We build machine-loading cells and sell them through dealers, who install and repair them on the customer's floor. We need our own six-axis industrial robot arm to lift parts in and out of lathes, mills and presses. Our dealers have workshop hoists and hand tools but no robot specialists. Their fitters must be able to change any motor, or the whole wrist, on site.

The arm works two or three shifts beside coolant and chips, and its wrist goes inside the machine. It must hold its pose when the power fails. After a weekend without power it must still know its position.

It bolts to the floor plates already in our cells and runs from our existing cabinet, which supplies 200 V three-phase servo power. The cabinet's cable ends in a size 24B heavy-duty connector. Grippers are already in stock for the tool face given below.

| Target or limit | Value |
|---|---|
| Payload at the tool face, gripper included | 12 kg |
| Reach, from the vertical turning axis to the wrist centre | 1,527 mm |
| Repeatability | ±0.05 mm |
| Speed of the three main joints | at least 200°/s |
| Speed of the three wrist joints | at least 350°/s |
| Turn about the base | at least ±150° |
| Width of the wrist, to enter machine doors | at most 210 mm |
| Mass, for the dealers' hoists | at most 185 kg |
| Sealing | arm IP54, wrist IP67 |
| Floor fixing | four M16 bolts on a 286 mm square |
| Tool face | ISO 9409-1-40, M6 threads |
| Volume | 1,000 a year |
| Factory cost, without cabinet | at most EUR 7,000 |

**Design reasoning**

## What full stretch asks of the shoulder

The worst case is the arm held out level with 12 kg on it. The reach is 190 mm from the turning axis to the shoulder, 610 mm of lower arm, and √(165² + 708²) = 727 mm from elbow to wrist centre. That makes 1,527 mm. The tool face lies 102 mm further on, so the payload alone puts 12 × 9.81 × 1.439 = 169 N m on the shoulder. With the arm's own weight I estimate 526 N m there and 194 N m at the elbow, to be confirmed by weighing.

Each kilogram at the elbow costs the shoulder 6 N m, and each at the wrist centre 13 N m. This decides most of the materials.

## Where the motors go

| Choice | Taken | Rejected, and why |
|---|---|---|
| Elbow drive | motor and reducer at the elbow | At the shoulder with a push rod: saves 8.1 × 9.81 × 0.61 = 48 N m, but adds a rod and joints whose play reaches the tool |
| Wrist motors | across the fork, behind the tilt axis, with belts | Motor in line with the tilt axis: 72 mm to the cheek + 108 mm of motor + 92 mm on the other side = 272 mm, over the 210 mm limit |
| Shoulder reducer | size 55, 540 N m | Size 42: 412 N m, less than 526 |
| Cables at the base | a loop rolling round a pedestal | Through a hollow axis 1: the motor must move aside and needs another gear stage |

The lower arm stands on one side of the shoulder. The forearm returns to the middle plane, so the payload's plane passes between the two main bearings of the shoulder reducer.

## Six axes, torque against need

The drive figures are motor torque × ratio × efficiency (0.8 cycloidal, 0.7 strain wave), capped at what the reducer bears. For axis 2, 6.37 × 121 × 0.8 = 617 N m, so the reducer sets the limit.

| Axis | Gravity asks, N m | Motor | Reduction | Rated / peak, N m | Speed, °/s |
|---|---|---|---|---|---|
| 1 turn | 0 | 2 kW | 121 | 412 / 1,029 | 242 |
| 2 shoulder | 526 | 2 kW | 121 | 540 / 1,350 | 242 |
| 3 elbow | 194 | 1 kW | 105 | 245 / 612 | 283 |
| 4 roll | 12 from the load | 400 W | 66.7 | 59 / 205 | 480 |
| 5 tilt | 12 from the load | 200 W | 76.5 | 33 / 73 | 412 |
| 6 flange | 0 if centred | 100 W | 51 | 11 / 39 | 705 |

Axis 6 needs 705 × 51 / 6 = 5,993 rpm, so its motor is ordered for 6,000 rpm. Motors 1 to 5 need 4,880 to 5,333 rpm, well above their rated 3,000, so their supplier must confirm those speeds. While axis 5 tilts at full speed, up to 412 / 51 = 8°/s of the flange's speed may be lost. Every motor has a spring-applied brake. The shoulder's must hold at least 540 / 121 = 4.46 N m, with the load as far ahead as the reducer allows.

Axes 1 to 3 use cycloidal reducers. Axes 4 to 6 use strain-wave units with their own output bearings. At axis 4 the payload's tilting moment is 12 × 9.81 × 0.631 = 74 N m, against the 580 N m that the unit bears. The belts and the mitre gears of axis 6 run on the fast side, so a 50:1 or 51:1 stage divides their play before it reaches the tool.

## Heavy below, light beyond the elbow

The base and turret may be heavy. The lower arm is ductile iron for stiffness: a closed box 38 mm deep with 7 mm walls, 146 mm wide at the shoulder and 122 mm at the elbow. Even with the full 1,350 N m at its first core hole, the stress is 1,350,000 × 68 / 4,100,000 ≈ 22 MPa, so stiffness rules, not strength.

From the elbow outward the housings are aluminium. In iron each kilogram of them would become about 2.6 kg, and the shoulder has only 14 N m to spare.

The tool flange and the output ring are aluminium too. The trunnion stays steel, as a seal runs on it, but has a ring-shaped pocket 23 mm deep. Together this saves 0.26 + 0.11 + 0.26 = 0.63 kg, or 0.63 × 13 = 8 N m at the shoulder. With all three in solid steel, a payload centred 100 mm ahead of the tool face would ask 526 + 8 + 12 = 546 N m of a reducer rated at 540.

| Pieces | Material | Process |
|---|---|---|
| Base | cast iron | sand cast, milled |
| Turret, lower arm | ductile iron | cored sand castings, milled |
| Connector box, elbow, forearm, fork, tilt housing | A356 | sand cast, milled |
| Two side covers | A356 | gravity die |
| Seal ring, nose ring, output ring, cable tube, spacer | 6061-T6 | turned |
| Tool flange | 7075-T6 | turned, anodised |
| Trunnion, shafts | C45 | turned |
| Pulleys | 7075-T6 | turned, teeth milled |
| Stop block; stop dog | C45; 42CrMo4 | milled; turned and ground |
| Plates, lids, clamps, pointer | S355 | laser, some bent |
| Slide sheets; gaskets | PP; NBR | die cut |
| Battery board | FR4 | etched, placed |

At 1,000 a year the cost aim favours sand patterns over pressure-die tools. Sand asks for 1.1 to 1.5° of draft on most walls, 2.5 mm of machining stock and openings for the cores.

Motors, reducers, belts, mitre gears, bearings, seals and buffers are bought.

## Getting wires past six joints

Two 26 mm conduits lie at radii of 106 and 140 mm round the pedestal. They roll in a bend of 85 mm radius between plastic sheets. One feeds motors 1 and 2. The other runs up the lower arm to eight plugs behind a hatch in the elbow. Four leads go on through a 23 mm bore in axis 4 to plugs under a wrist cover. The plugs pass each opening one at a time, and each is coded for its axis.

Two back-up cells feed the encoders' turn counters, each through its own diode. They sit on a lid held by four screws, so one can be changed while the other keeps the count. The cabinet must be locked off first, at its switch: behind the lid run the 200 V lines. The base connector stays plugged in, as the cells reach the encoders by way of it.

## Ends of travel

A pin under the turret meets a ring buffer on the base at about 171°. Lugs on the lower arm meet buffers at the shoulder and elbow. Axes 4 to 6 have no hard stop.

## Building and repairing it

1. The tilt housing is built on the bench, set in the fork and closed by the trunnion.
2. Wrist motors, belts and covers follow. Eight M5 screws, driven from outside, hold the wrist to the forearm.
3. The forearm with reducer 4 is screwed into the elbow through its hatch.
4. The turret, with reducer 1 and the conduits clamped under it, goes onto the base and is screwed from below.
5. The lower arm, the elbow group, the rest of the harness and the grease follow.

Motors 1 to 3 unscrew from outside. Motor 4 slides on a slotted plate, and motors 5 and 6 lie under the side covers. Three M12 threads take slings. Each motor takes its brake with it, so bolted props must first hold axes 2 and 3, to be worked out for 526 + 14 = 540 and 194 + 14 = 208 N m, as the load may sit ahead of the tool face. The gripper comes off before motor 4, 5 or 6 does.

## Check against the brief

| Target | Verdict |
|---|---|
| 12 kg | not met until the arm is weighed, then to be tested: at full stretch the shoulder needs an estimated 526 of 540 N m, and bears the load only if it is centred within 118 mm of the tool face |
| Reach | met, 1,527 mm |
| ±0.05 mm | to be tested; at 1.629 m from the turning axis it is 31 µrad of that joint |
| Main joints 200°/s | 242 at least by gearing, if the supplier confirms the motors' speeds; to be tested under load |
| Wrist joints 350°/s | 412 at least by gearing, on the same condition; to be tested under load |
| Base turn ±150° | met, ±170°; the stop for full speed must leave ±150° |
| Wrist width 210 mm | met, 184.4 mm over the covers |
| Mass 185 kg | met, 164 kg |
| IP54, wrist IP67 | to be tested |
| Floor, tool face, cabinet | floor and tool face met: 286 mm square; ISO 9409-1-40 with seven M6. Cabinet open: 200 V and size 24B agree, but the buyer has yet to confirm its contact layout, drive currents (up to 25 A), brake outputs and encoder inputs |
| Motor or wrist changed on site | not met for motors 2 and 3, whose props are still to be worked out; access to every motor and to the wrist is provided, to be tested with a dealer's fitter |
| Holds its pose | brakes on all axes; to be tested |
| Keeps its position | the cells suffice: 60 h × 0.3 mA = 18 mAh, about a hundredth of an AA lithium cell; met only if the cabinet's side of the connector links them to the encoders, also to be confirmed |
| Two or three shifts beside coolant and chips | not shown; the life of reducers, belts and rolling conduits must be worked out from the cells' duty cycle, and the seals tried in coolant |
| 1,000 a year | processes chosen for it |
| EUR 7,000 | not costed, so quotes must be summed before release; served by catalogue drives, sand castings, laser-cut plates and the solid-shaft drive of axis 1 |

Weak spots:

- **Shoulder margin.** A payload centred 100 mm ahead of the tool face adds 12 N m at full stretch, and a gripper with its part easily reaches that far. That leaves only 540 − (526 + 12) = 2 N m, so if the arm weighs more than estimated, the shoulder needs a larger reducer, with turret and lower arm to suit. A load centred more than 118 mm ahead (14 / 117.7) may not be held there continuously. The lightened wrist may cost stiffness, which the test of repeatability must show.
- **Off-centre loads.** Axis 6 holds 12 kg no more than 97 mm off its axis (11.4 / 117.7).
- **Stops.** The buffers take a slow overrun only. A full-speed blow, estimated at 750 J on axis 1 and 530 J on axis 2, crushes them and goes through metal. The cabinet must brake first. Should it fail, the arm could break through towards someone, so the stops of axes 1 to 3 must be worked out and crash-tested to halt it, loaded, from full speed; longer buffers may cost travel.
- **Base bearing.** Reducer 1 sees about 1,350 + 70 × 9.81 × 0.19 = 1,480 N m of tilting at peak. Its supplier must confirm that rating.

Still missing from the model that follows:

- Props for axes 2 and 3, and stops for full speed: no release without them.
- A larger shoulder reducer, if weighing calls for it: no 12 kg rating until that is settled.
- The back-up cells, their holders and diodes: the battery board is drawn bare.

design.py (build123d, millimetres) builds the pieces and their assembly, and ends with product, the parts list, where each made piece names the folder of its shop programs. Its other words: bodies: what moves as one, the first standing still; joins: how the copies of a body hold; joints: a tree, each at 0 in the pose drawn; couples: gears, screws, belts and cables; cables: drawn only; order: each copy with the way it comes from, and how far; show: about six seconds of the product at work; stands: false if it is held, hung or bolted down; mounted: what a wall, door or bench holds; yearly: how many are made in a year; spec: the ratings, loads, sizes and flows of such a product; drives: what moves each axis; tools: tool points with their payload; tolerances: datums, sizes and fits that matter, by piece. Part 1 of 5:

FILE: design.py
"""Six-axis industrial robot arm: 12 kg payload, 1527 mm reach, 164 kg.

The robot faces -x. Base and turret are drawn where they stand. The lower arm is drawn upright about axis 2, the elbow and
the forearm about the point of axis 4 that lies over axis 3, the fork and the wrist about the wrist centre.
"""
import functools
import math
from bisect import bisect
from collections import namedtuple
from itertools import accumulate

from build123d import *


X, Y, Z = Vector(1, 0, 0), Vector(0, 1, 0), Vector(0, 0, 1)
CUT = Mode.SUBTRACT

# ---- Axes
SHOULDER_HEIGHT, SHOULDER_OFFSET = 428, 190
ARM_LENGTH, ELBOW_OFFSET, FOREARM_LENGTH, FLANGE_REACH = 610, 165, 708, 102
ARM_LEAN, WRIST_DIP = 35, 35
RANGES = {1: (-170, 170), 2: (-155, 90), 3: (-85, 145), 4: (-200, 200), 5: (-135, 135), 6: (-360, 360)}  # from arm upright, forearm level
SPEEDS = {1: 242, 2: 242, 3: 283, 4: 480, 5: 412, 6: 705}

GROUND = Location()
ARM = Pos(-SHOULDER_OFFSET, 0, SHOULDER_HEIGHT) * Rot(0, ARM_LEAN, 0)
ELBOW = ARM * Pos(0, 0, ARM_LENGTH + ELBOW_OFFSET)
FORK = ELBOW * Pos(-FOREARM_LENGTH, 0, 0)
WRIST = FORK * Rot(0, -WRIST_DIP, 0)

# ---- Shop sizes
DRAFT, LEAST_DRAFT, STOCK, LEAD_IN = 1.5, 1.1, 2.5, 0.5
PLAY = 0.03  # off the diameter of a spigot
GASKET, GASKET_GAP, COVER_GASKET, COVER_GAP = 2, 1.6, 1.5, 1.2  # as cut and as squeezed
Sheet = namedtuple("Sheet", "thick bend")  # bend: the inner radius
PLATE, CLAMP_SHEET, POINTER_SHEET = 4.76, Sheet(3.04, 3.1), Sheet(1.9, 2)
PITCH = {3: 0.5, 4: 0.7, 5: 0.8, 6: 1, 8: 1.25, 10: 1.5, 12: 1.75}
CLEARANCE = {3: 3.4, 4: 4.5, 5: 5.5, 6: 6.6, 8: 9, 10: 11}
HEAD = {3: (5.5, 2.5), 4: (7, 3), 5: (8.5, 4), 6: (10, 5), 8: (13, 6), 10: (16, 8), 12: (18, 10)}  # ISO 4762: diameter, key
SUNK_HEAD = 6.72  # ISO 10642 M3
NOTCH, NOTCH_DEPTH = 4, 1.5  # at the zero of an axis two notches stand in line

# rated and limit: the torques that a reducer bears for good, and when it starts and stops, in N m.
Motor = namedtuple("Motor", "label name frame pilot circle hole screw flange body length shaft shaft_length key torque peak grams plugs")
Plug = namedtuple("Plug", "along across size reach outlet cable")  # behind the flange, beside the middle, ..., the cable's height and diameter
MOTOR_100 = Motor("Motor 2 kW", "AC servo motor 2 kW 200 V, 100 frame", 100, 95, 115, 6.6, 6, 14, 158, 194, 19, 45, 6, 6.37, 19.1, 6600,
                  (Plug(88, -16, 32, 112, 100, 9), Plug(178, -14, 26, 92, 80, 6)))
MOTOR_80 = Motor("Motor 1 kW", "AC servo motor 1 kW 200 V, 80 frame", 80, 70, 90, 5.5, 5, 10, 128, 157, 19, 35, 6, 3.18, 9.55, 3900,
                 (Plug(104, -10, 22, 58, 50, 6), Plug(138, 12, 18, 55, 48, 6)))
MOTOR_60 = Motor("Motor 400 W", "AC servo motor 400 W 200 V, 60 frame", 60, 50, 70, 5.5, 5, 8, 112, 138, 14, 30, 5, 1.27, 4.4, 1800,
                 (Plug(46, 0, 22, 52, 45, 6), Plug(122, 0, 18, 51, 45, 6)))
MOTOR_60_SHORT = Motor("Motor 200 W", "AC servo motor 200 W 200 V, 60 frame", 60, 50, 70, 4.5, 4, 8, 86, 108, 14, 30, 5, 0.64, 2.2, 1300,
                       (Plug(38, 0, 12, 35.8, 33, 5), Plug(94, 0, 12, 35.8, 33, 4.5)))
MOTOR_40 = Motor("Motor 100 W", "AC servo motor 100 W 200 V 6000 rpm, 40 frame", 40, 30, 46, 4.5, 4, 6, 86, 108, 8, 25, 3, 0.32, 1.1, 700,
                 (Plug(38, 0, 12, 26, 23, 5), Plug(94, 0, 12, 26, 23, 4.5)))
MOTOR_PILOT = 3

Cycloid = namedtuple("Cycloid", "label name flange spigot back circle screw output output_circle output_screw ratio rated limit motor reach grams")
CYCLOID_42 = Cycloid("Cycloid 42", "cycloidal reducer size 42, 121:1", 160, 134, 30, 146, 6, 118, 96, 10, 121, 412, 1029, MOTOR_100, 67, 6900)
CYCLOID_55 = Cycloid("Cycloid 55", "cycloidal reducer size 55, 121:1", 170, 142, 36, 156, 6, 126, 102, 10, 121, 540, 1350, MOTOR_100, 67, 8600)
CYCLOID_25 = Cycloid("Cycloid 25", "cycloidal reducer size 25, 105:1", 134, 112, 26, 122, 5, 94, 74, 8, 105, 245, 612, MOTOR_80, 47, 4200)
CYCLOIDS = (CYCLOID_42, CYCLOID_55, CYCLOID_25)
CASE_FLANGE, OUTPUT_FACE, OUTPUT_SPIGOT, OUTPUT_PLATE = 22, 32, 6, 18  # from the case's mounting face toward the output
CASE_SCREWS, CASE_SCREW_LENGTH, SEAL_CORD = 16, 30, 2
DOWEL, DOWEL_OUT = (8, 16), 5  # a diamond pin of this size clocks a carrier, once the spigot has entered
CHEEK_DOWEL, WAVE_DOWEL = (4, 14), (3, 8)  # a round and a diamond pin locate reducer 5; a diamond pin clocks the outputs of reducers 5 and 6
DIAMOND_HEAD = {3: (3, 0.5), 4: (DOWEL_OUT, 0.6), 8: (DOWEL_OUT, 1.6)}  # by diameter: the head's length, and the width of its lands
DIAMOND_PRESS = {3: 0.01, 4: 0.015, 8: 0.02}  # by diameter: what the p6 shank has over its H7 hole
CYCLOID_YIELD, WAVE_YIELD = 0.8, 0.7

# Housed units with a crossed roller at the output and two bearings on the input. That of size 32 bears a tilting moment of 580 N m.
# The input bearings take the pull of the belts: ball bearings 6908 in size 32, 6806 in size 20
Wave = namedtuple("Wave", "label name big big_length big_circle small length small_circle screw cup race bearing seal_at ratio rated limit grams")
WAVE_32 = Wave("Wave 32", "hollow-shaft strain wave reducer size 32, 50:1, sealed, with output and input bearings",
               142, 22, 132, 110, 48, 100, 5, 82, (120, 17), (40, 62, 12), 6.5, 50, 99, 281, 4100)
WAVE_20 = Wave("Wave 20", "strain wave reducer size 20, 50:1, with output bearing, input bearings and input seal",
               90, 15, 82, 72, 36, 62, 3, 50, (74, 14.5), (30, 42, 7), 0, 50, 33, 73, 1150)
WAVE_BORE, ROLL_JOURNAL, INPUT_CIRCLE, INPUT_PILOT, WAVE_PIN = 29, 38, 21, 12, [(26, 0)]

# ---- Belts, HTD 5M
BELT_PITCH, BELT_WIDTH, BELT_BACK, PITCH_LINE = 5, 9, 1.7, 0.572
GROOVE_DEPTH, GROOVE_ROOT, GROOVE_TIP, GROOVE_FLANK = 2.16, 1.56, 0.48, 7  # JB/T 7512.2, 5M: depth, two radii, lean of the flanks
PULLEY_HUB, PULLEY_FLANGE, PULLEY_FACE, PULLEY_RIM, PULLEY_STANDOFF = 10.3, 1.2, 10.5, 2, 8
SET_SCREW_AT = 5
Belt = namedtuple("Belt", "length driver driven")
BELT_4, BELT_5, BELT_6 = Belt(310, 24, 32), Belt(490, 24, 36), Belt(335, 20, 20)


def pitch_radius(teeth):
    return teeth * BELT_PITCH / math.tau


def tip_radius(teeth):
    return round(pitch_radius(teeth) - PITCH_LINE, 2)


def groove_flank(teeth):
    """One side of a pulley's groove on +x: the centre of the root, both ends of the flank, the centre of the tip's radius, and where that meets the rim."""
    rim, along = tip_radius(teeth), X.rotate(Axis.Z, GROOVE_FLANK)
    root, inward = X * (rim - GROOVE_DEPTH + GROOVE_ROOT), Z.cross(along)
    beside = root + inward * (GROOVE_ROOT + GROOVE_TIP)
    tip = beside + along * (math.sqrt((rim - GROOVE_TIP) ** 2 - beside.dot(inward) ** 2) - beside.dot(along))
    return root, root + inward * GROOVE_ROOT, tip - inward * GROOVE_TIP, tip, tip.normalized() * rim


def centres(belt):
    a, b = pitch_radius(belt.driver), pitch_radius(belt.driven)
    free = belt.length - math.pi * (a + b)
    return round((free + math.sqrt(free ** 2 - 8 * (b - a) ** 2)) / 4, 1)


# ---- Base
FOOT, FOOT_TOP, FOOT_PAD, FOOT_RELIEF = 342, 18, 96, 3
ANCHOR, ANCHOR_HOLE, ANCHOR_SEAT = 143, 18, 30  # M16 anchor bolts on a square of 286
FOOT_PIN = (154, 121)
DRUM_RADIUS, DRUM_TOP, DRUM_BORE, DRUM_FLOOR = 169.8, 190, 159, 16
PEDESTAL, PEDESTAL_BORE = 80, 68
NECK_FACE, NECK_WIDTH, NECK_TOP = 172, 232, 150
WINDOW, WINDOW_Z = (170, 92), 80
BOX_WIDTH, BOX_HEIGHT, BOX_DEPTH, BOX_Z, BOX_WALL, BOX_FLOOR = 340, 138, 78, 85, 6, 8
EARTH_BOSS, EARTH_LUG, TERMINAL, LOCK_WASHER = (-135, 0, 22), (-26, 75, BOX_DEPTH - 8), 1, 0.6
BASE_EARTH, EARTH_PAD, EARTH_STOCK = (165, -76, 117), 15, 2
STOP_BLOCK, STOP_FOOT, STOP_SCREWS, STOP_PIN_PITCH = (28, 80, 15), 14, (18.5, 32.5), 16  # depth, width, height
STOP_PIN_ZONE = 0.01  # the position tolerance of its dowel holes
STOP_AT, STOP_RING = (188, 0, 170), (22, 40, 11)  # the foot of the block's post; the buffer on it: bore, diameter, height
LANES, SLIDE, SLIDE_SHEET, TWIN_CLAMP = (106, 140), (96, 152, 88), 2, (64, 24, 30)  # radii of the two conduits; a sheet's radii and angle
BASE_CLAMP, FLOOR_START, TURRET_CLAMP, SLIDE_PITCH, SLIDE_SCREWS = -22, -60, -128, 90, 80  # angles about axis 1
BASE_CLAMP_Z, BASE_CLAMP_PAD, CLAMP_PLATE = 75, 4, 5
WIDE_WASHER, SEALING_WASHER = (6.4, 18, 1.6), (5.6, 16)  # ISO 7093; the rubber one under it grips its screw, and keeps the bowl's water out
OUTLET_TUBE, OUTLET_Z, OUTLET_DEPTH, OUTLET_THREAD, TUBE_GROMMET = 8, 42, 32, 14, 16  # the way of the old grease from reducer 1 to the far end of the box
OUTLET_SEAT, OUTLET_WALL = (22, 168), 8  # the spot face under its fitting: diameter, from the box's middle; the metal behind it
CONNECTOR, CONNECTOR_AT = (112, 35), (-66, -23)  # size 24B panel cut-out; across and above the middle of the plate
BOARD, BOARD_AT, BOARD_POSTS, BOARD_THICKNESS, BOARD_SOCKET = (96, 76), (88, 0), 12, 1.6, -37
BATTERY_LID, BATTERY_OPENING = (130, 110, 7), (104, 84, 6)  # width, height, corner radius
CELL_X, CELL_Y, CELL_PEGS = -16, 14, [(2.75, 6), (49.23, -6)]  # two AA holders

# ---- Turret
SKIRT_RADIUS, SKIRT_BOTTOM, SKIRT_BORE, PLATFORM, PLATFORM_UNDER = 181, 183, 166.5, 235, 220
FLARE, FLARE_TOP, TURRET_WALL = 0.56, 395, 10  # the front leans out so much a millimetre
RIM = [(-268, FLARE_TOP), (-240, 360), (-20, 286)]
HUB_RADIUS, HUB_FACE, HUB_RECESS, HUB_FLOOR, SEAT_Y = 88, -54, 80, -38, 19
HUB_BLEND = [((-242, 17, 347), (-253.5, 17, 367.5), (-266, 17, 386)), ((-244, 0, 348.5), (-256, 0, 369), (-268.5, 0, 389)),
             ((-240, -24, 345), (-252, -24, 366), (-266, -24, 385)), ((-228, -47, 338), (-240, -47, 357), (-256, -47, 372.5))]  # from the flare's front into the hub
WELL_RADIUS, WELL_BORE, WELL_FLAT, WELL_FLOOR, WELL_SILL, WEB_FACE = 88, 77, 60, 250, 345, -46
WELL_TOP = [(-140, 497), (-88, 472), (-30, 380), (0, 348), (50, 316), (95, 298)]
DECK_FRONT, DECK_RADIUS, DECK_TOP, DECK_BOTTOM, DECK_WIDTH = 12, 223, 302, 224, 360
PAD_X, PAD_Z, PAD_PITCH, PAD_FACE = 44, 248, 50, -192
EYE_BOSS = (36, -132)
FAR_EYE, HUB_EYE = (75, 158), (70, -28)  # two more M12 for slings round the centre of gravity; on the hub: angle, y
DOG_RADIUS, DOG_RIB, DOG_BOTTOM, DOG_DIAMETER, DOG_OUT = 181, 14, 172, 18, 12
DOG_IN, DOG_PRESS = 38, 0.03
REDUCER_1_FACE, SKIRT_SEAL, TRACK_LEAD, CHAMBER_MOUTH = 190, (326, 338, 7), 3, 75
POINTER_FOOT, POINTER_WIDTH, POINTER_RISE, POINTER_RUN = 97.5, 18, 17.5, (-14, 12, 45)
ZERO_PIN_Y = 37  # at the zero of axis 2 a pin drops through the pointer into the arm's lug
Buffer = namedtuple("Buffer", "d height thread stud radius y")
BUFFER_2, BUFFER_3, STOP_POST, OVERRUN = Buffer(30, 25, 8, 12, 101, 43), Buffer(25, 20, 6, 12, 82, 41), 34, 1.5
INLET_AT, BOWL_DRAIN, WELL_DRAIN, TURRET_EARTH = (-15, 72, 254), (-25, 238.5), (-54, 254), (52, -99, 216)
DECK_PLUG, PLUG_THREAD = (125, 267), 32
MOTOR_WAY, MOTOR_WAY_HOLES, DECK_WAY, BOWL_WAY = 50, (-14, 2), (115, 16), (120, -97)  # holes that pass the plugs of motors 1 and 2; at x, y; at radius, angle

# ---- Lower arm
ARM_INNER, ARM_OUTER, ARM_WALL, ARM_EDGE = 64, 102, 7, 10
ARM_ROOT, ARM_TIP, ARM_BOSSES, BOSS_RISE = 73, 61, (77, 67), 2
CORE_HOLES, CORE_HOLE = (217, 432), 48
LUG_FACE, LUG_STEP = 28, 4
LUG_2, LUG_3 = (87, 113, 12), (70, 95, 21)  # inner and outer radius, half angle
CONDUIT, CLAMP_PAD, CLAMP_PITCH, CLAMP_WIDTH = 26, 5, 54, 20
ARM_EARTH, ARM_DRAIN, HUB_DIMPLE = (40, 150), (-44, 89), 36  # x, z; x, z; diameter
HUB_POCKET = 13  # from the carrier's screws to the wall round them; their seat runs out in its fillet, and so leaves no square edge

# ---- Elbow
ELBOW_FRONT, ELBOW_REAR, ELBOW_WALL = -152, 72, 7
ELBOW_ROWS = [(ELBOW_FRONT - STOCK, 75, 75, 2), (-114, 84, 73, 2.7), (-80, 90, 68, 3.8), (-75, 88, 66, 3.8), (-73, 84, 62, 3.8)]  # x, half height, half width, fullness
NECK_BLEND = [((-99, 41, -87), (-108, 38, -78), (-121, 34, -75)), ((-96, 20, -98), (-106, 20, -84), (-122, 20, -80)), ((-96, 0, -99), (-105.5, 0, -85.5), (-122, 0, -81.5)),
              ((-95, -18, -98), (-105.5, -18, -84), (-122, -18, -80)), ((-96, -29, -93), (-106, -32, -81), (-118, -35, -76))]  # from the neck's front into the gear case
CHAMBER_Y, CHAMBER_Z = (-48, 60), (-70, 74)
ELBOW_HUB, ELBOW_HUB_FACE, ELBOW_RECESS, ELBOW_FLOOR, HUB_MARK = 76, -24, 66, -19, 3
MOTOR_4_FACE, BLOCK, BLOCK_FRONT, BULGE_FRONT = -58, 62, -84, -116
PORT, PORT_RADIUS, PORT_FACE = (-62, -22), 36, 118
EAR_SCREW, EAR_TIP, BELT_SLACK, BELT_TAKE_UP = (39, 64), 47, 5, 1.5  # the screws of motor 4's plate: z, -y; how far it slides in and out
REDUCER_4_FACE, BULKHEAD_AT, BULKHEAD, BULKHEAD_BORE = -191.5, -128, 12, 60
RING_DIAMETER, RING_LENGTH, RING_GAP, ZERO_RADIUS, ZERO_BLOCK = 148, 11.5, 0.3, 79.5, 18
RING_SPIGOT, RING_PILOT, RING_CIRCLE, RING_BORE = 120, 85, 75, 56
HATCH, HATCH_AT = (108, 128), (6, -6)
ELBOW_GROMMETS, GROMMET_Z, GROMMET_HOLE = (-47, -21, 5, 31), -45, 20  # each hole passes an in-line plug
PLUG_PLATE, PLUG_PLATE_AT, PLUG_PLATE_SCREW, PLUG_PITCH = (92, 34), (12, 50, -6), (23, 9), 11.5
IN_LINE = {"Power": (12, 32, 13), "Encoder": (8, 26, 10)}  # the two kinds of in-line plug, mated: width, length, height
ELBOW_PLUGS = [(kind, n) for pair in ((4, 3), (3, 4), (5, 5), (6, 6)) for kind, n in zip(("Encoder", "Power"), pair)]  # kind and axis, from the bottom up
TUBE_FLANGE, TUBE_CIRCLE, TUBE_WALL, TUBE_LENGTH = 58, 49, 2, 121.5

# ---- Forearm and fork
ROOT_FACE, ROOT_RADIUS, ROOT_WALL, ROOT_PILOT = -164.5, 74, 15, 5
CONE, NECK, COLLAR_RADIUS, COLLAR_SHOULDER, FOREARM_WALL = (-210, -272, 46.5), (-414, 42), 54.5, 11, 5.5
FOREARM_BOSSES, BOSS_TOP, BOSS_PITCH = (-379, -290), 57, 30
FORK_JOINT, JOINT_SPIGOT, JOINT_STEP, JOINT_BORE, COLLAR_BORE, JOINT_RING = 250, 70, 4, 38, 56, 76
SPIGOT_LENGTH = JOINT_STEP - 0.3  # its end stays clear of the fork, so that only the collar's face bears
JOINT_CIRCLE, JOINT_FLANGE, JOINT_HOLE, JOINT_SEAT = 96, 12, 6.2, 9.2  # the wrist's screws lie in counterbores in the collar's shoulder
FORK_RADIUS, FORK_REAR, FORK_CORNER, FORK_SIDE, FORK_RIM, FORK_WALL = 55, 219, (185, 41), 78, 9, 6
CHEEK_INNER, CHEEK_OUTER, MOUTH = 66, 72, 60
MOUTH_CORNER = 6  # the radius at the root of each cheek, which the barrel's edge passes
CHEEK_PAD, CHEEK_HOLE, CHEEK_PIN_CIRCLE, CHEEK_PIN_ANGLE = 93, 66, 75, 97.5
LEDGE, LEDGE_FRONT, LEDGE_WINDOW = 56, 90, (55.5, 36.6, (151, 0))
PLATE_SCREWS, PLATE_SCREW_Z, PLATE_HALF, PLATE_SLOT = (-14, 6), 41, 45.4, 3
WRIST_PLUGS, PLUG_PEG = {("Power", 6): 28, ("Encoder", 6): 40, ("Encoder", 5): 52, ("Power", 5): 64}, 5  # behind the axis of motor 6
SCOOP = [(49.5, 85), (40, 116), (28, 142)]  # room for the nose at full tilt: radius, distance from the wrist centre
COVER_EDGE, COVER_CROWN, COVER_BEVEL, COVER_WALL, COVER_SEAT = 6, 13, 22, 3.5, 3.5

# ---- Wrist
BARREL_RADIUS, BARREL_END, NOSE_RADIUS, NOSE_FACE = 54.5, 65, 48, -65.5
REDUCER_6_FACE, BARREL_WEB, BARREL_PLUG_Y = -49, 8, -15
SUPPORT_BEARING, SUPPORT_SEAL, SHAFT_BEARING, SEAL_5, SEAL_6 = (60, 78, 10), (65, 78, 7), (10, 22, 6), (100, 6), (82, 7)
SUPPORT_AT = BARREL_END - 0.5 - SUPPORT_SEAL[2] - SUPPORT_BEARING[2]
TRUNNION_FLANGE, TRUNNION_CIRCLE, TRUNNION_NOSE, BEARING_SPAN, SHAFT_SEAL = (84, 3), 74, (32, 31), (69, 34), (12, 19, 5)
BEVEL_MODULE, BEVEL_TEETH, BEVEL_SPIRAL, BEVEL_FRONT, BEVEL_BACK, BEVEL_HUB = 1.5, 20, 35, 12, 32, 17
BEVEL_KEY, KEY_AT, KEY_DEPTH, SHIM, END_WASHER = (3, 10), 25.5, 1.8, 2, (4.3, 12, 1.6)  # DIN 6885, DIN 7349
NOSE_RING, NOSE_RING_LENGTH, BLACK_RING_LENGTH = 96, 14.5, 6
RING_RECESS, RING_LAND, RING_LEAD, BLACK_CORD = 9, (88.8, 3), 1.6, 1.5  # the O-ring's land: diameter, length
FLANGE_DIAMETER, FLANGE_PLATE, FLANGE_PILOT = 72, 11, (40, 2.5)
TOOL_RIM, TOOL_RECESS, TOOL_CIRCLE = 50, 25, 40  # ISO 9409-1-40


# ---- Frames of the drives: z runs from the motor toward the output, but in SEAT_4 the other way
def plane(origin, up, across=X):
    return Plane(origin=origin, x_dir=across, z_dir=up)


def flipped(p):
    return plane(p.origin, -p.z_dir, p.x_dir)


SEAT_1 = plane((0, 0, REDUCER_1_FACE), -Z)
SEAT_2 = plane((-SHOULDER_OFFSET, SEAT_Y, SHOULDER_HEIGHT), Y)
SEAT_3 = plane((0, SEAT_Y, -ELBOW_OFFSET), Y)
ARM_SEAT_2, ARM_SEAT_3 = plane((0, SEAT_Y, 0), Y), plane((0, SEAT_Y, ARM_LENGTH), Y)
SEAT_4 = plane((REDUCER_4_FACE, 0, 0), X, Y)
SEAT_5 = plane((0, CHEEK_INNER, 0), -Y)
SEAT_6 = plane((REDUCER_6_FACE, 0, 0), -X, Z)
MOUNT_1, MOUNT_2 = SEAT_1.offset(-CYCLOID_42.reach), SEAT_2.offset(-CYCLOID_55.reach)
MOUNT_3 = plane(SEAT_3.offset(-CYCLOID_25.reach).origin, Y, Z)
MOUNT_4 = plane((MOTOR_4_FACE, -centres(BELT_4), 0), -X, -Z)
MOUNT_5 = plane((centres(BELT_5), LEDGE, 0), Y, -Z)
MOUNT_6 = plane((centres(BELT_6), -LEDGE, 0), -Y, -Z)


# ---- Patterns
def polar(radius, angle):
    return (radius * math.cos(math.radians(angle)), radius * math.sin(math.radians(angle)))


def circle_of(count, diameter, start=0.0):
    return [polar(diameter / 2, start + 360 * k / count) for k in range(count)]


def corners(x, y, at=(0, 0)):
    return [(at[0] + i * x, at[1] + j * y) for i, j in ((1, 1), (-1, 1), (-1, -1), (1, -1))]


def mirrored(upper):
    return [*upper, *((x, -y) for x, y in reversed(upper) if y)]


def motor_holes(m):
    return circle_of(4, m.circle, 45)


def case_holes(c):
    return circle_of(CASE_SCREWS, c.circle, 180 / CASE_SCREWS)


def output_holes(c):
    return [polar(c.output_circle / 2, post + k) for post in (0, 120, 240) for k in (-23, 0, 23)]


def carrier_pin(c):
    return [(c.output / 4, 0)]


def big_holes(w):
    return circle_of(12, w.big_circle, 15)


def small_holes(w):
    return circle_of(16, w.small_circle, 180 / 16)


def stop_places(seat, radius, lug, axis, toward):
    """Where the arm's lug meets a buffer, just past each end of the range; on the parting, with x the way that the lug runs."""
    ends = [(toward * (end + math.copysign(lug[2] + OVERRUN, end) - 90), toward * math.copysign(90, end)) for end in RANGES[axis]]
    return [seat.location * Pos(*polar(radius, angle), -SEAT_Y) * Rot(0, 0, angle + turn) for angle, turn in ends]


def buffer_seat(stop, b):
    return Plane(stop * Pos(b.height + b.y * math.tan(math.radians(DRAFT)), 0, b.y) * Rot(0, DRAFT - 90, 0))


def slide_angles(start, count):
    """The middles of the slide sheets, from the angle of their first screw."""
    return [start - SLIDE_SCREWS / 2 - k * SLIDE_PITCH for k in range(count)]


def slide_holes(angles):
    return [polar(sum(LANES) / 2, a + way * SLIDE_SCREWS / 2) for a in angles for way in (1, -1)]


STOPS_2, STOPS_3 = stop_places(SEAT_2, BUFFER_2.radius, LUG_2, 2, 1), stop_places(SEAT_3, BUFFER_3.radius, LUG_3, 3, -1)
FLOOR_SLIDES, CEILING_SLIDES = slide_angles(FLOOR_START, 3), slide_angles(TURRET_CLAMP, 2)
CHEEK_HOLES, CHEEK_PINS, INPUT_HOLES = circle_of(12, WAVE_20.big_circle), circle_of(2, CHEEK_PIN_CIRCLE, CHEEK_PIN_ANGLE), circle_of(4, INPUT_CIRCLE, 45)
TRUNNION_HOLES, RING_HOLES, TUBE_HOLES = circle_of(8, TRUNNION_CIRCLE, 22.5), circle_of(12, RING_CIRCLE, 15), circle_of(4, TUBE_CIRCLE, 45)
EAR_HOLES = [(way * EAR_SCREW[0], EAR_SCREW[1] - centres(BELT_4)) for way in (1, -1)]
JOINT_PIN, *JOINT_HOLES = circle_of(9, JOINT_CIRCLE)  # the dowel is at the top, where the forearm's bosses would bar a key
NECK_HOLES = [(y, z) for y in (-100, 100) for z in (-48, 0, 48)]
LID_HOLES = [(y, z) for y in (-158, -53, 53, 158) for z in (-60, 60)]
HATCH_HOLES = [(y, z) for y in (-42, 0, 42) for z in (-56, 56)]
STOP_HOLES, STOP_PINS = [(way * y, 0) for way in (1, -1) for y in STOP_SCREWS], circle_of(2, STOP_PIN_PITCH)
CONNECTOR_HOLES, BOARD_HOLES = corners(65, 16), corners(BOARD[0] / 2 - 5, BOARD[1] / 2 - 5)
BATTERY_HOLES = corners(BATTERY_LID[0] / 2 - BATTERY_LID[2], BATTERY_LID[1] / 2 - BATTERY_LID[2])
PLUG_PLATE_HOLES, PEG_HOLES = corners(*PLUG_PLATE_SCREW)[::2], [((k - 3.5) * PLUG_PITCH, 0) for k in range(len(ELBOW_PLUGS))]
CLAMP_HOLES = [(-CLAMP_PITCH / 2, 0), (CLAMP_PITCH / 2, 0)]
POINTER_HOLES = [(0, POINTER_RUN[0] + 5), (0, POINTER_RUN[0] + 14)]
COVER_HOLES = mirrored([(FORK_REAR - 5, 22), (165, 50), (105, 50), (45, 50), polar(50, 110), (-50, 0)])
DRAINS = circle_of(4, 183)
MOTOR_WAYS = [plane((*DECK_WAY, DECK_TOP), Z), plane((*polar(*BOWL_WAY), PLATFORM), Z, polar(1, BOWL_WAY[1]))]

# ---- Machined features. Each lies in the coordinates of a side, whose z points out of the piece.
Side = namedtuple("Side", "plane features")
Recess = namedtuple("Recess", "name d top floor rough fit at sized lead", defaults=(0, False, (0, 0), True, LEAD_IN))  # rough: the hole that is there before
LineBore = namedtuple("LineBore", "name d top floor")  # a seat that was roughed from the far side is sized from this one
Spigot = namedtuple("Spigot", "name d outer top floor lead", defaults=(0,))  # a ring is cut away round d; lead: the length of a 30 degree lead-in
Rim = namedtuple("Rim", "name d cutter block top floor")  # cut to d all round, but for a block on -x
Pocket = namedtuple("Pocket", "name corners radius top floor")
Slot = namedtuple("Slot", "name points width top floor")
BackFace = namedtuple("BackFace", "name d top floor hole")  # the far end of a hole is faced through it
BackSeats = namedtuple("BackSeats", "name points d top floor hole")  # the same, for the seats of screws
Holes = namedtuple("Holes", "name kind points d top depth pitch", defaults=(None,))  # kind: drilled, tapped, reamed, flat or sunk


def tap_drill(h):
    """Diameter and depth of the hole that is drilled for a thread."""
    pitch = h.pitch or PITCH[h.d]
    return round(h.d - pitch + 0.001, 1), h.depth + 2.5 * pitch


def drill_point(d):
    return d / 2 / math.tan(math.radians(59))


def turned(points):
    """A solid of revolution about z from (radius, z) corners."""
    points = [p for p, q in zip(points, points[1:] + points[:1]) if math.dist(p, q) > 1e-6]
    return Solid.revolve(Face(Wire.make_polygon([(r, 0, z) for r, z in points])), 360, Axis.Z)


def rod(d, z0, z1, at=(0, 0)):
    return Solid.make_cylinder(d / 2, abs(z1 - z0), Plane((*at, min(z0, z1))))


def tube(bore, d, z0, z1):
    return turned([(bore / 2, z0), (d / 2, z0), (d / 2, z1), (bore / 2, z1)])


def brick(x, y, z):
    return Solid.make_box(*(abs(b - a) for a, b in (x, y, z)), Plane((min(x), min(y), min(z))))


def outline(points, radius=0):
    """A polygon with round corners; radius: one for all, or {index of the corner: radius}."""
    wire = Wire.make_polygon(points)
    face = Face(wire) if Face(wire).normal_at().Z > 0 else Face(Wire.make_polygon(points[::-1]))
    if not isinstance(radius, dict):
        return face.fillet_2d(radius, face.vertices()) if radius else face
    for k, r in radius.items():
        face = face.fillet_2d(r, [face.vertices().sort_by_distance((*points[k], 0))[0]])
    return face


def oblong(width, height, radius, at=(0, 0)):
    return outline(corners(width / 2, height / 2, at), radius)


def disc(d, at=(0, 0)):
    return Face(Wire.make_circle(d / 2, Plane((*at, 0))))


def belt_shape(r0, r1, span):
    """Two circles, at the origin and at (span, 0), and the tangents that join them."""
    a = math.degrees(math.acos((r0 - r1) / span))
    p, q = Vector(*polar(r0, a)), Vector(*polar(r1, a)) + X * span
    low = lambda v: Vector(v.X, -v.Y)
    return Face(Wire([Edge.make_line(q, p), Edge.make_three_point_arc(p, (-r0, 0), low(p)), Edge.make_line(low(p), low(q)),
                      Edge.make_three_point_arc(low(q), (span + r1, 0), q)]))


def slot(start, end, width):
    way = Vector(*end) - Vector(*start)
    return Pos(*start) * Rot(0, 0, math.degrees(math.atan2(way.Y, way.X))) * belt_shape(width / 2, width / 2, way.length)


def sector(inner, outer, half, radius, middle=0):
    """A part of a ring, with round corners."""
    arcs = [Edge.make_three_point_arc(*(polar(r, middle + way * k * half) for k in (-1, 0, 1))) for r, way in ((outer, 1), (inner, -1))]
    face = Face(Wire([arcs[0], Edge.make_line(arcs[0] @ 1, arcs[1] @ 0), arcs[1], Edge.make_line(arcs[1] @ 1, arcs[0] @ 0)]))
    return face.fillet_2d(radius, face.vertices()) if radius else face


def prism(face, z0, z1):
    return Solid.extrude(face.moved(Pos(0, 0, z0)), Z * (z1 - z0))


def across(face, y0, y1):
    """A prism along y from an outline that is drawn in x and z."""
    return Plane.XZ * prism(face, -y0, -y1)


def drafted(face, up, down=0, edge=0, angle=DRAFT):
    """A boss that tapers up and down from the parting, in which its outline lies; edge rounds its far ends."""
    halves = []
    for height, way in ((up, 1), (down, -1)):
        if height:
            half = Solid.extrude_taper(face, Z * height, angle)
            half = half.fillet(edge, half.faces().sort_by(Axis.Z)[-1].edges()) if edge else half
            halves.append(half if way > 0 else half.mirror(Plane.XY))
    return halves[0].fuse(*halves[1:]) if halves[1:] else halves[0]


def rounded_turn(points, radii):
    """A solid of revolution whose corners are rounded; radii: {index of the corner: radius}."""
    return Solid.revolve(Plane.XZ * outline(points, radii), 360, Axis.Z)


def blend(builder, radius):
    """Rounds the corner where the shape that was added last meets the rest."""
    fillet(builder.edges(Select.NEW), radius)


def cove(stations):
    """A long blend in an inside corner. Each station gives a point just under one face, the corner, and a point just under the other face."""
    sections = []
    for a, corner, b in (map(Vector, station) for station in stations):
        buried = corner + (corner - (a + b) / 2).normalized() * 5
        sections.append(Wire([Edge.make_bezier(a, corner, b), Edge.make_line(b, buried), Edge.make_line(buried, a)]))
    return Solid.make_loft(sections)


def rim_end(f):
    """The angle from +x at which the cutter stops beside the block."""
    return 180 - math.degrees(math.asin((f.block + f.cutter) / (f.d + f.cutter)))


def cutters(f):
    """What a machined feature takes away."""
    if isinstance(f, Recess):
        r, c = f.d / 2, f.lead * f.fit
        return [Pos(*f.at) * turned([(0, f.floor), (r, f.floor), (r, f.top - c), (r + c, f.top), (0, f.top)])]
    if isinstance(f, Spigot):
        r, c = f.d / 2, f.lead * math.tan(math.radians(30))
        return [turned([(r, f.floor), (f.outer / 2, f.floor), (f.outer / 2, f.top), (r - c, f.top), (r, f.top - f.lead)])]
    if isinstance(f, Rim):
        ends = [rod(f.cutter, f.floor, f.top, polar((f.d + f.cutter) / 2, way * rim_end(f))) for way in (1, -1)]
        return [prism(sector(f.d / 2, f.d / 2 + f.cutter, rim_end(f), 0), f.floor, f.top), *ends]
    if isinstance(f, Slot):
        return [prism(slot(*f.points, f.width), f.floor, f.top)]
    if isinstance(f, Pocket):
        return [prism(outline(f.corners, f.radius), f.floor, f.top)]
    if isinstance(f, (BackFace, LineBore)):
        return [rod(f.d, f.floor, f.top)]
    if isinstance(f, BackSeats):
        return [rod(f.d, f.floor, f.top, p) for p in f.points]
    r, end = f.d / 2, f.top - f.depth
    if f.kind == "tapped":
        d, depth = tap_drill(f)
        shape = [(r, f.top), (r, end), (d / 2, end), (d / 2, f.top - depth), (0, f.top - depth - drill_point(d))]
    elif f.kind == "sunk":
        shape = [(r, f.top), (0, f.top - r)]
    else:
        shape = [(r, f.top), (r, end), (0, end - drill_point(f.d) * (f.kind != "flat"))]
    hole = turned([(0, f.top), *shape])
    return [Pos(*p) * hole for p in f.points]


def machine(*sides):
    """Cuts the features of these sides from the part that is being built."""
    for side in sides:
        for feature in side.features:
            add([side.plane * tool for tool in cutters(feature)], mode=CUT, clean=False)


def case_seat(c, seat, face):
    """Where a cycloidal reducer's case sits, with the pilot of its motor in line behind it."""
    rough, floor = c.spigot - 2 * STOCK, -c.back - 1
    return Side(seat, [
        Recess("reducer face", face, 12, 0, rough),
        Recess("reducer seat", c.spigot, 0, floor, c.motor.pilot - 2 * STOCK, True),
        Recess("motor pilot", c.motor.pilot, floor, -c.reach - STOCK - 1, c.motor.pilot - 2 * STOCK, True),
        Holes("case screws", "tapped", case_holes(c), c.screw, 0, 17)])


def case_core(c, seat):
    r, pilot, floor = c.spigot / 2 - STOCK, c.motor.pilot / 2 - STOCK, 1 - c.back
    return seat * rounded_turn([(0, 15), (r, 15), (r, floor), (pilot, floor), (pilot, -c.reach - 10), (0, -c.reach - 10)], {2: 3})


def stop_post(stop, b):
    """The cast post that takes the blow; its buffer is renewed after a crash."""
    return stop * drafted(oblong(STOP_POST, b.d + 2, 4, (b.height + STOP_POST / 2, 0)), b.y + b.d / 2 + 2, edge=2)


def buffer_thread(stop, b):
    return Side(buffer_seat(stop, b), [Holes("buffer stud", "tapped", [(0, 0)], b.thread, 0, b.stud + 2)])


def zero_notch(radius, angle, top, length):
    """A notch along a rim of this radius."""
    start = radius - NOTCH_DEPTH + NOTCH / 2
    return Slot("zero notch", [polar(start, angle), polar(start + NOTCH, angle)], NOTCH, top, top - length)


def earth_stud(seat, pad=EARTH_PAD):
    """A boss is faced and tapped for an earth terminal; its face is left bare."""
    return Side(seat, [Holes("earth face", "flat", [(0, 0)], pad + 2, 8, 8), Holes("earth screw", "tapped", [(0, 0)], 5, 0, 10)])


def motor_thread(m, top=0):
    return Holes("motor screws", "tapped", motor_holes(m), m.screw, top, 2 * m.screw + 2)


def output_seat(c, seat, face):
    """Where a link sits on a cycloidal reducer's carrier."""
    return Side(flipped(seat.offset(OUTPUT_FACE)), [
        Recess("boss face", face, OUTPUT_SPIGOT + STOCK + 1, OUTPUT_SPIGOT, c.output - 2 * STOCK),
        Recess("carrier seat", c.output, OUTPUT_SPIGOT, 0, 0, True)])


def output_screws(c, seat):
    return Side(flipped(seat.offset(OUTPUT_FACE)), [
        Holes("carrier screws", "drilled", output_holes(c), CLEARANCE[c.output_screw], 0, OUTPUT_PLATE + 1),
        Holes("carrier dowel", "reamed", carrier_pin(c), DOWEL[0], 0, DOWEL[1] - DOWEL_OUT + 0.5)])


def grease_outlet(seat):
    """Grease goes in on the motor's side of a reducer, passes the gears, and leaves through the middle of its carrier."""
    return Side(seat.offset(OUTPUT_FACE + OUTPUT_PLATE), [Holes("grease outlet", "tapped", [(0, 0)], 10, 0, OUTPUT_PLATE + 2, 1)])


def output_back(c, seat, rough=0, beyond=None):
    """beyond: how much wider than the screws' circle it is faced, if more than their heads need."""
    return Side(seat.offset(OUTPUT_FACE + OUTPUT_PLATE), [Recess("screw seats", c.output_circle + (beyond or HEAD[c.output_screw][0] + 3), STOCK + 1, 0, rough)])


def output_core(c, seat):
    return seat * rod(c.output - 2 * STOCK, OUTPUT_FACE - 12, OUTPUT_FACE - STOCK)


# ---- Base: grey iron. The reducer stands on a pedestal, and the harness rolls in the ring round it.
BASE_REAR = plane((NECK_FACE, 0, BOX_Z), X, Y)
BASE_STUD, STOP_Z = plane(BASE_EARTH, X, Y), STOP_AT[2] - STOP_BLOCK[2] / 2
STOP_FACE = BASE_REAR.shift_origin((NECK_FACE, 0, STOP_Z))
PEDESTAL_WALL = plane((PEDESTAL, 0, OUTLET_Z), X, Y)
BASE_CLAMP_SEAT = plane((*polar(PEDESTAL + BASE_CLAMP_PAD, BASE_CLAMP), BASE_CLAMP_Z), polar(1, BASE_CLAMP), Z)  # it faces the window
BASE_JIG = [
    Side(plane((0, 0, DRUM_FLOOR), Z), [Holes("drains", "drilled", DRAINS, 8, 0, DRUM_FLOOR),
                                        Holes("slide screws", "tapped", slide_holes(FLOOR_SLIDES), 6, 0, DRUM_FLOOR - FOOT_RELIEF + 2)]),
    Side(PEDESTAL_WALL, [Holes("grommet", "drilled", [(0, 0)], TUBE_GROMMET, 0, PEDESTAL - PEDESTAL_BORE + 1)]),
    Side(BASE_CLAMP_SEAT, [Holes("clamp screw", "tapped", [(0, 0)], 6, 0, PEDESTAL + BASE_CLAMP_PAD - PEDESTAL_BORE + 2)])]
BASE_SIDES = [
    Side(plane((0, 0, 0), -Z), [
        *(Pocket("foot pad", corners(56, 56, at), 0, STOCK, 0) for at in corners(FOOT / 2 - FOOT_PAD / 2, FOOT / 2 - FOOT_PAD / 2)),
        Holes("anchor holes", "drilled", corners(ANCHOR, ANCHOR), ANCHOR_HOLE, 0, FOOT_TOP + 1),
        Holes("dowel holes", "reamed", corners(*FOOT_PIN), 8, 0, FOOT_TOP + 1),
        Holes("jacking threads", "tapped", corners(*FOOT_PIN[::-1]), 8, 0, FOOT_TOP + 3)]),
    output_back(CYCLOID_42, SEAT_1),
    grease_outlet(SEAT_1),
    output_seat(CYCLOID_42, SEAT_1, 2 * PEDESTAL + 6),
    Side(Plane.XY.offset(DRUM_TOP), [Spigot("seal track", SKIRT_SEAL[0], SKIRT_SEAL[0] + 42, 0, SKIRT_BOTTOM - 1 - DRUM_TOP, TRACK_LEAD)]),
    output_screws(CYCLOID_42, SEAT_1),
    Side(plane((0, 0, FOOT_TOP), Z), [Holes("anchor seats", "flat", corners(ANCHOR, ANCHOR), ANCHOR_SEAT, 1, 2.5)]),
    Side(BASE_REAR, [
        Pocket("neck face", [(-130, -90), (130, -90), (130, 105), (-130, 105)], 0, STOCK, 0),
        Holes("box screws", "tapped", NECK_HOLES, 6, 0, 14)]),
    Side(STOP_FACE, [Holes("stop screws", "tapped", STOP_HOLES, 8, 0, 20.5), Holes("stop dowels", "reamed", STOP_PINS, DOWEL[0], 0, DOWEL[1] / 2 + 0.5)]),
    earth_stud(BASE_STUD, 20)]


@functools.cache
def base_skin():
    ground, pad = Plane.XY.offset(FOOT_RELIEF), FOOT / 2 - FOOT_PAD / 2
    with BuildPart() as skin:
        add(rounded_turn([(0, FOOT_RELIEF), (DRUM_RADIUS + 6, FOOT_RELIEF), (DRUM_RADIUS + 6, FOOT_TOP), (DRUM_RADIUS, FOOT_TOP), (DRUM_RADIUS - 3.4, DRUM_TOP),
                          (0, DRUM_TOP)], {3: 4}))
        add(brick((-FOOT / 2 + 1, FOOT / 2 - 1), (-FOOT / 2 + 1, FOOT / 2 - 1), (0, DRUM_TOP)), mode=Mode.INTERSECT)
        add(ground * drafted(oblong(FOOT, FOOT, 7), FOOT_TOP - FOOT_RELIEF))
        add([ground * drafted(oblong(FOOT_PAD, FOOT_PAD, 7, at), 0, FOOT_RELIEF + STOCK) for at in corners(pad, pad)])
        with BuildPart(mode=Mode.PRIVATE) as neck:
            add(ground * drafted(oblong(110, NECK_WIDTH, 3, (NECK_FACE - 40, 0)), NECK_TOP - FOOT_RELIEF, edge=2.5, angle=LEAST_DRAFT))
            add(ground * drafted(oblong(50, STOP_BLOCK[1] + 8, 3, (NECK_FACE - 5, 0)), STOP_AT[2] - 1 - FOOT_RELIEF, angle=LEAST_DRAFT))
            split(bisect_by=Plane.YZ.offset(NECK_FACE + STOCK), keep=Keep.BOTTOM)
        add(neck.part)
        fillet([e for e in skin.edges(Select.NEW) if abs(e.center().Y) > 100 and e.length > 100], 5)
    return skin.part


@functools.cache
def base_room():
    top = REDUCER_1_FACE - OUTPUT_FACE + OUTPUT_SPIGOT + STOCK
    ceiling = REDUCER_1_FACE - OUTPUT_FACE - OUTPUT_PLATE - STOCK
    with BuildPart() as room:
        add(rounded_turn([(0, top), (PEDESTAL, top), (PEDESTAL, DRUM_FLOOR), (DRUM_BORE, DRUM_FLOOR), (DRUM_BORE, DRUM_TOP + 1), (0, DRUM_TOP + 1)], {2: 6, 3: 6}))
        add(BASE_CLAMP_SEAT * prism(oblong(TWIN_CLAMP[0] + 4, TWIN_CLAMP[1] + 4, 6), -10, 0), mode=CUT)
        blend(room, 2)
        add(output_core(CYCLOID_42, SEAT_1))
        add(Plane.YZ * prism(oblong(*WINDOW, 12, (0, WINDOW_Z)), 110, NECK_FACE + STOCK + 1))
        add(BASE_STUD * rod(20, -22, EARTH_STOCK), mode=CUT)
        add(rounded_turn([(0, FOOT_RELIEF - 1), (PEDESTAL_BORE, FOOT_RELIEF - 1), (PEDESTAL_BORE, ceiling), (0, ceiling)], {2: 8}))
    return room.part


def make_base():
    with BuildPart() as base:
        add(base_skin())
        add(base_room(), mode=CUT)
        machine(*BASE_JIG, *BASE_SIDES)
    return base.part


# ---- Connector box: x across the robot, y up, z rearward from its floor.
BOX = BASE_REAR.offset(GASKET_GAP)
LID = BOX.offset(BOX_DEPTH + GASKET_GAP)
BOX_FACE = corners(BOX_WIDTH / 2 + 6, BOX_HEIGHT / 2 + 6)
EARTH_SEATS = [plane(at, Z) for at in (EARTH_BOSS, EARTH_LUG)]
BOX_END = plane((OUTLET_SEAT[1], OUTLET_Z - BOX_Z, OUTLET_DEPTH), X, Y)
BOX_SIDES = [
    Side(flipped(Plane.XY), [Pocket("neck face", BOX_FACE, 0, STOCK, 0), Holes("neck screws", "drilled", NECK_HOLES, CLEARANCE[6], 0, BOX_FLOOR + STOCK)]),
    Side(Plane.XY.offset(BOX_DEPTH), [
        Pocket("plate face", BOX_FACE, 0, STOCK, 0),
        Holes("plate screws", "tapped", LID_HOLES, 5, 0, 12),
        Holes("screw seats", "flat", NECK_HOLES, 13, BOX_FLOOR + 3 - BOX_DEPTH, 3)]),
    earth_stud(EARTH_SEATS[0]),
    Side(BOX_END, [Holes("fitting seat", "flat", [(0, 0)], OUTLET_SEAT[0], STOCK, STOCK), Holes("grease outlet", "tapped", [(0, 0)], OUTLET_THREAD, 0, OUTLET_WALL + 2, 1)])]
BOX_JIG = [Side(EARTH_SEATS[1], [Holes("earth screw", "tapped", [(0, 0)], 5, 0, 11.5)])]


@functools.cache
def box_skin():
    parting = Plane.XY.offset(BOX_DEPTH + STOCK)
    with BuildPart() as skin:
        add(parting * drafted(oblong(BOX_WIDTH + 1, BOX_HEIGHT, 4), 0, BOX_DEPTH + 2 * STOCK, angle=LEAST_DRAFT))
        add(Plane.XY.offset(46) * drafted(oblong(34, 10, 3, (-98, BOX_HEIGHT / 2)), 0, 46, angle=LEAST_DRAFT))  # pad for the rating plate
        add(EARTH_SEATS[1] * drafted(oblong(24, 22, 4, (0, -5)), 0, 24))  # earthing lug
    return skin.part


@functools.cache
def box_room():
    with BuildPart() as room:
        with BuildSketch(Plane.XY.offset(BOX_FLOOR + 1.6)) as hollow:
            RectangleRounded(BOX_WIDTH - 2 * BOX_WALL, BOX_HEIGHT - 2 * BOX_WALL, 3)
            with Locations(*((y + math.copysign(6, y) * (abs(y) > 100), z + math.copysign(4, z)) for y, z in LID_HOLES)):
                RectangleRounded(26, 22, 6, mode=CUT)
            fillet([v for v in hollow.vertices() if abs(v.Y) > BOX_HEIGHT / 2 - BOX_WALL - 0.1 or abs(v.X) > BOX_WIDTH / 2 - BOX_WALL - 0.1], 3)
        extrude(amount=BOX_DEPTH)
        fillet(room.faces().sort_by(Axis.Z)[0].edges(), 2.5)
        add(prism(oblong(*WINDOW, 12, (0, WINDOW_Z - BOX_Z)), -STOCK - 1, BOX_FLOOR + 3))
        add(rod(EARTH_PAD, BOX_FLOOR, EARTH_BOSS[2] + EARTH_STOCK, EARTH_BOSS[:2]), mode=CUT)
        add(BOX_END * rod(OUTLET_SEAT[0] + 2, -OUTLET_WALL, 0), mode=CUT)  # boss for the outlet's thread
    return room.part


def make_connector_box():
    with BuildPart() as box:
        add(box_skin())
        add(box_room(), mode=CUT)
        machine(*BOX_SIDES, *BOX_JIG)
    return box.part


# ---- Turret: ductile iron. A flaring wall and the well of motor 1 carry the shoulder; the deck behind is a cable chamber.
SHOULDER = Plane.XZ.shift_origin((-SHOULDER_OFFSET, 0, SHOULDER_HEIGHT))
HUB_TOP = plane((-SHOULDER_OFFSET, 0, SHOULDER_HEIGHT + POINTER_FOOT), Z)
RIM_PLUG = plane(SHOULDER.from_local_coords((*polar(HUB_RADIUS + 1.5, 147), 17.5)), Vector(*polar(1, 147)).rotate(Axis.X, 90), Y)
FLOOR_PLUG = flipped(plane(MOUNT_2.from_local_coords((0, 59, 0)), Y))
DECK_FACE = plane((DECK_FRONT, *DECK_PLUG), -X, Y)
WELL_PLUG = plane(INLET_AT, Y + Z)
EYE_PAD = plane(SHOULDER.from_local_coords((*polar(HUB_RADIUS + 1.5, HUB_EYE[0]), -HUB_EYE[1])), Vector(*polar(1, HUB_EYE[0])).rotate(Axis.X, 90), Y)
DOG_SEAT = plane((-DOG_RADIUS, 0, DOG_BOTTOM + DOG_OUT), -Z)
CEILING = plane((0, 0, PLATFORM_UNDER), -Z)
CEILING_CLAMP, *CEILING_HOLES = [(x, -y) for x, y in slide_holes(CEILING_SLIDES)]

CLAMP_SCREW_SEAT = plane((*polar(sum(LANES) / 2, TURRET_CLAMP), PLATFORM), Z)  # the screw of the clamp under the turret is turned from the bowl
TURRET_STUD = plane(TURRET_EARTH, -Z, polar(1, 115))
TURRET_SIDES = [
    case_seat(CYCLOID_55, SEAT_2, 2 * HUB_RADIUS + 2),
    Side(flipped(MOUNT_2), [Recess("motor face", 149, STOCK + 1, 0, 90), motor_thread(MOTOR_100)]),
    case_seat(CYCLOID_42, SEAT_1, 2 * WELL_RADIUS + 6),
    Side(SEAT_1, [Recess("seal seat", SKIRT_SEAL[1], REDUCER_1_FACE - SKIRT_BOTTOM, 0, 2 * SKIRT_BORE, True),
                  zero_notch(SKIRT_RADIUS, 0, REDUCER_1_FACE - SKIRT_BOTTOM + 1, 11)]),
    Side(DOG_SEAT, [Holes("dog seat", "flat", [(0, 0)], DOG_DIAMETER + 2, 2, 2), Holes("dog", "reamed", [(0, 0)], DOG_DIAMETER, 0, DOG_IN + 1)]),
    earth_stud(TURRET_STUD),
    Side(flipped(MOUNT_1), [Pocket("motor face", corners(51.5, 51.5), 10, STOCK + 1, 0)])]


def grease_hole(at, depth):
    return Side(at, [Holes("grease way", "drilled", [(0, 0)], 6, 0, depth), Holes("grease plug", "tapped", [(0, 0)], 10, 0, 10, 1)])


TURRET_CLAMP_HOLE = Side(CLAMP_SCREW_SEAT, [Holes("clamp screw", "drilled", [(0, 0)], CLEARANCE[6], 0, PLATFORM - PLATFORM_UNDER + 1)])
TURRET_JIG = [
    Side(flipped(MOUNT_1), [motor_thread(MOTOR_100)]),
    Side(plane((0, PAD_FACE, PAD_Z), -Y), [Holes("bracket threads", "tapped", corners(PAD_X, PAD_PITCH / 2), 8, 0, 11)]),
    Side(Plane.XY.offset(DECK_TOP), [Holes("lifting eyes", "tapped", [EYE_BOSS, FAR_EYE], 12, 0, 22)]),
    *(Side(way, [Holes("grommet", "drilled", [(0, 0)], MOTOR_WAY, 0, depth)]) for way, depth in zip(MOTOR_WAYS, (TURRET_WALL + 1, PLATFORM - PLATFORM_UNDER + 1))),
    Side(EYE_PAD, [Holes("lifting eye", "tapped", [(0, 0)], 12, 0, 22)]),
    Side(CEILING, [Holes("slide screws", "tapped", CEILING_HOLES, 6, 0, 9.5)]),
    Side(plane((BOWL_DRAIN[0], -SKIRT_RADIUS, BOWL_DRAIN[1]), -Y), [Holes("bowl drain", "drilled", [(0, 0)], 8, 0, TURRET_WALL + 5)]),
    Side(plane((WELL_DRAIN[0], WELL_FLAT, WELL_DRAIN[1]), Y), [Holes("well drain", "drilled", [(0, 0)], 10, 0, 14)]),
    Side(HUB_TOP, [Holes("pointer screws", "tapped", POINTER_HOLES, 4, 0, 8)]),
    Side(DECK_FACE, [Holes("conduit gland", "tapped", [(0, 0)], PLUG_THREAD, 0, 18, 1.5)]),
    grease_hole(RIM_PLUG, 45), grease_hole(FLOOR_PLUG, 34), grease_hole(WELL_PLUG, 43), *(buffer_thread(stop, BUFFER_2) for stop in STOPS_2)]


def flare(inset=0):
    """The turret's outer wall: round at the platform, and reaching ever further forward as it rises."""
    r = SKIRT_RADIUS - inset
    return Solid.make_loft([Wire.make_ellipse(r + FLARE * (z - PLATFORM), r, Plane.XY.offset(z)) for z in (PLATFORM, FLARE_TOP)], ruled=True)


def deck(inset=0):
    with BuildPart() as part:
        r = DECK_RADIUS - inset
        add(rounded_turn([(0, DECK_BOTTOM + inset), (r - 15, DECK_BOTTOM + inset), (r, DECK_TOP - 18), (r, DECK_TOP - inset), (0, DECK_TOP - inset)], {1: 8, 2: 50}))
        add(brick((DECK_FRONT, 300), (inset - DECK_WIDTH / 2, DECK_WIDTH / 2 - inset), (200, 320)), mode=Mode.INTERSECT)
        if not inset:
            fillet([e for e in part.edges() if e.center().X > DECK_FRONT + 1 and (e.center().Z > DECK_TOP - 0.1 or e.center().Z > DECK_BOTTOM + 0.1 and abs(abs(e.center().Y) - DECK_WIDTH / 2) < 0.01)], 3)
    return part.part


def shoulder_hub():
    return SHOULDER * drafted(disc(2 * HUB_RADIUS + 1), -HUB_FACE, SEAT_Y + STOCK, 2, LEAST_DRAFT)


@functools.cache
def turret_skin():
    with BuildPart() as skin:
        with BuildPart(mode=Mode.PRIVATE) as wall:
            add(flare())
            add(across(outline([(-290, PLATFORM), (-290, FLARE_TOP), *RIM, (DECK_FRONT + 5, RIM[-1][1]), (DECK_FRONT + 5, PLATFORM)]), -200, 100), mode=Mode.INTERSECT)
            add(Plane.YZ * prism(outline([(52, PLATFORM), (SEAT_Y - 1, 338), (SEAT_Y - 1, 400), (200, 400), (200, PLATFORM)]), -300, 50), mode=CUT)
        add(wall.part)
        add(rod(2 * SKIRT_RADIUS, SKIRT_BOTTOM, PLATFORM))
        add(deck())
        with BuildPart(mode=Mode.PRIVATE) as well:
            add(rod(2 * WELL_RADIUS, PLATFORM - 1, 500))
            add(brick((-SHOULDER_OFFSET, -60), (WEB_FACE, SEAT_Y - 1.5), (300, 500)))
            add(across(outline([(-SHOULDER_OFFSET, PLATFORM - 1), (-SHOULDER_OFFSET, SHOULDER_HEIGHT), *WELL_TOP, (WELL_TOP[-1][0], PLATFORM - 1)],
                               {3: 60, 4: 150, 5: 120, 6: 150}), -100, WELL_FLAT), mode=Mode.INTERSECT)
        add(well.part)
        add(shoulder_hub())
        add(cove(HUB_BLEND))
        add([stop_post(stop, BUFFER_2) for stop in STOPS_2])
        add(HUB_TOP * prism(oblong(POINTER_WIDTH + 2, 28, 2, (0, POINTER_RUN[0] + 12)), -14, 0))
        blend(skin, 2)
        add([RIM_PLUG * rod(17, -6, 0), EYE_PAD * rod(28, -6, 0)])
        add((plane((INLET_AT[0], WELL_FLAT - 2, PLATFORM + 14), Y) * drafted(oblong(24, 40, 3), 40)).split(WELL_PLUG, Keep.BOTTOM))
        add([Plane.XZ.offset(160) * drafted(oblong(28, PAD_PITCH + 28, 13, (x, PAD_Z)), -PAD_FACE - 160, edge=1.5) for x in (-PAD_X, PAD_X)])
        blend(skin, 1.3)
        add(rod(42, PLATFORM - 1, DECK_TOP, EYE_BOSS))
        add(Pos(-DOG_RADIUS) * rounded_turn([(0, SKIRT_BOTTOM), (DOG_RIB, SKIRT_BOTTOM), (DOG_RIB, PLATFORM - 2), (0, PLATFORM - 2)], {2: 9}))
        blend(skin, 3)
    return skin.part


@functools.cache
def turret_room():
    with BuildPart() as room:
        with BuildPart(mode=Mode.PRIVATE) as bowl:
            add(flare(TURRET_WALL))
            add(brick((-260, EYE_BOSS[0] - 4), (-200, WEB_FACE), (PLATFORM, 400)), mode=Mode.INTERSECT)
            add([rod(2 * WELL_RADIUS, PLATFORM - 1, 400), rod(42, PLATFORM - 1, 400, EYE_BOSS)], mode=CUT)
            add(shoulder_hub(), mode=CUT)
        add(bowl.part)
        with BuildPart(mode=Mode.PRIVATE) as under:
            add(rounded_turn([(0, DOG_BOTTOM), (SKIRT_BORE, DOG_BOTTOM), (SKIRT_BORE, PLATFORM_UNDER), (WELL_RADIUS, PLATFORM_UNDER), (WELL_RADIUS, REDUCER_1_FACE - STOCK),
                              (0, REDUCER_1_FACE - STOCK)], {2: 5, 3: 5}))
            with BuildPart(mode=Mode.PRIVATE) as web:
                add(across(outline([(-160, PLATFORM_UNDER - 1), (-160, PLATFORM), (-195, 303), (-195, 385), (-92, 385), (-92, PLATFORM_UNDER - 1)]), WEB_FACE + 11, 9))
                add([SHOULDER * rod(2 * HUB_RADIUS - 8, -40, 60),
                     *(stop * rod(STOP_POST, -50, 18, (BUFFER_2.height + STOP_POST / 2, 0)) for stop in STOPS_2)], mode=CUT)
            add(web.part)
            with BuildPart(mode=Mode.PRIVATE) as chamber:
                add(deck(TURRET_WALL))
                add(rod(2 * SKIRT_BORE - 12, PLATFORM_UNDER - 1, DECK_BOTTOM + 20) & brick((CHAMBER_MOUTH, 200), (-200, 200), (0, 400)))
                add(brick((DECK_FRONT + 14, 250), (-200, 200), (0, 400)), mode=Mode.INTERSECT)
                add([rod(2 * WELL_RADIUS + 1, 0, 400), brick((0, EYE_BOSS[0] + 24), (-200, 0), (0, 400)), rod(28, DECK_TOP - 35, 400, FAR_EYE)], mode=CUT)
            add(chamber.part)
            add(TURRET_STUD * rod(EARTH_PAD, -5, EARTH_STOCK), mode=CUT)
        add(under.part)
        with BuildPart(mode=Mode.PRIVATE) as well:
            add(rod(2 * WELL_BORE, WELL_FLOOR, 510))
            add(brick((-100, 100), (WELL_FLAT - 7.5, 100), (0, WELL_SILL)), mode=CUT)
            add(brick((-100, -66), (0, 100), (WELL_SILL, 510)), mode=CUT)  # the wall is thicker where the arm's lug passes
            add(brick((-58, 58), (45, 70), (WELL_SILL, 510)))
            add(MOUNT_1 * prism(oblong(101, 101, 10), -STOCK, 10), mode=CUT)
        add(well.part)
        with BuildPart(mode=Mode.PRIVATE) as recess:
            add(SHOULDER * rounded_turn([(0, -HUB_FLOOR), (HUB_RECESS, -HUB_FLOOR), (HUB_RECESS, 4 - HUB_FACE), (0, 4 - HUB_FACE)], {1: 3}))
            add([MOUNT_2 * prism(oblong(110, 110, 9), -STOCK, 12), FLOOR_PLUG * rod(20, -12, 1)], mode=CUT)
        add(recess.part)
        add([case_core(CYCLOID_42, SEAT_1), case_core(CYCLOID_55, SEAT_2)])
        add(buffer_seat(STOPS_2[1], BUFFER_2) * rod(BUFFER_2.d + 4, 0, BUFFER_2.height + 12))  # room for the buffer
        add(SHOULDER * prism(sector(LUG_2[0] + 5, LUG_2[1] + 3.5, 26, 3, 6), -ARM_INNER, 4 - LUG_FACE))  # room for the lug
        add(brick((-100, -60), (LUG_FACE - 4, ARM_INNER), (SHOULDER_HEIGHT + 12, 490)))  # the wall ends bluntly beside it
    return room.part
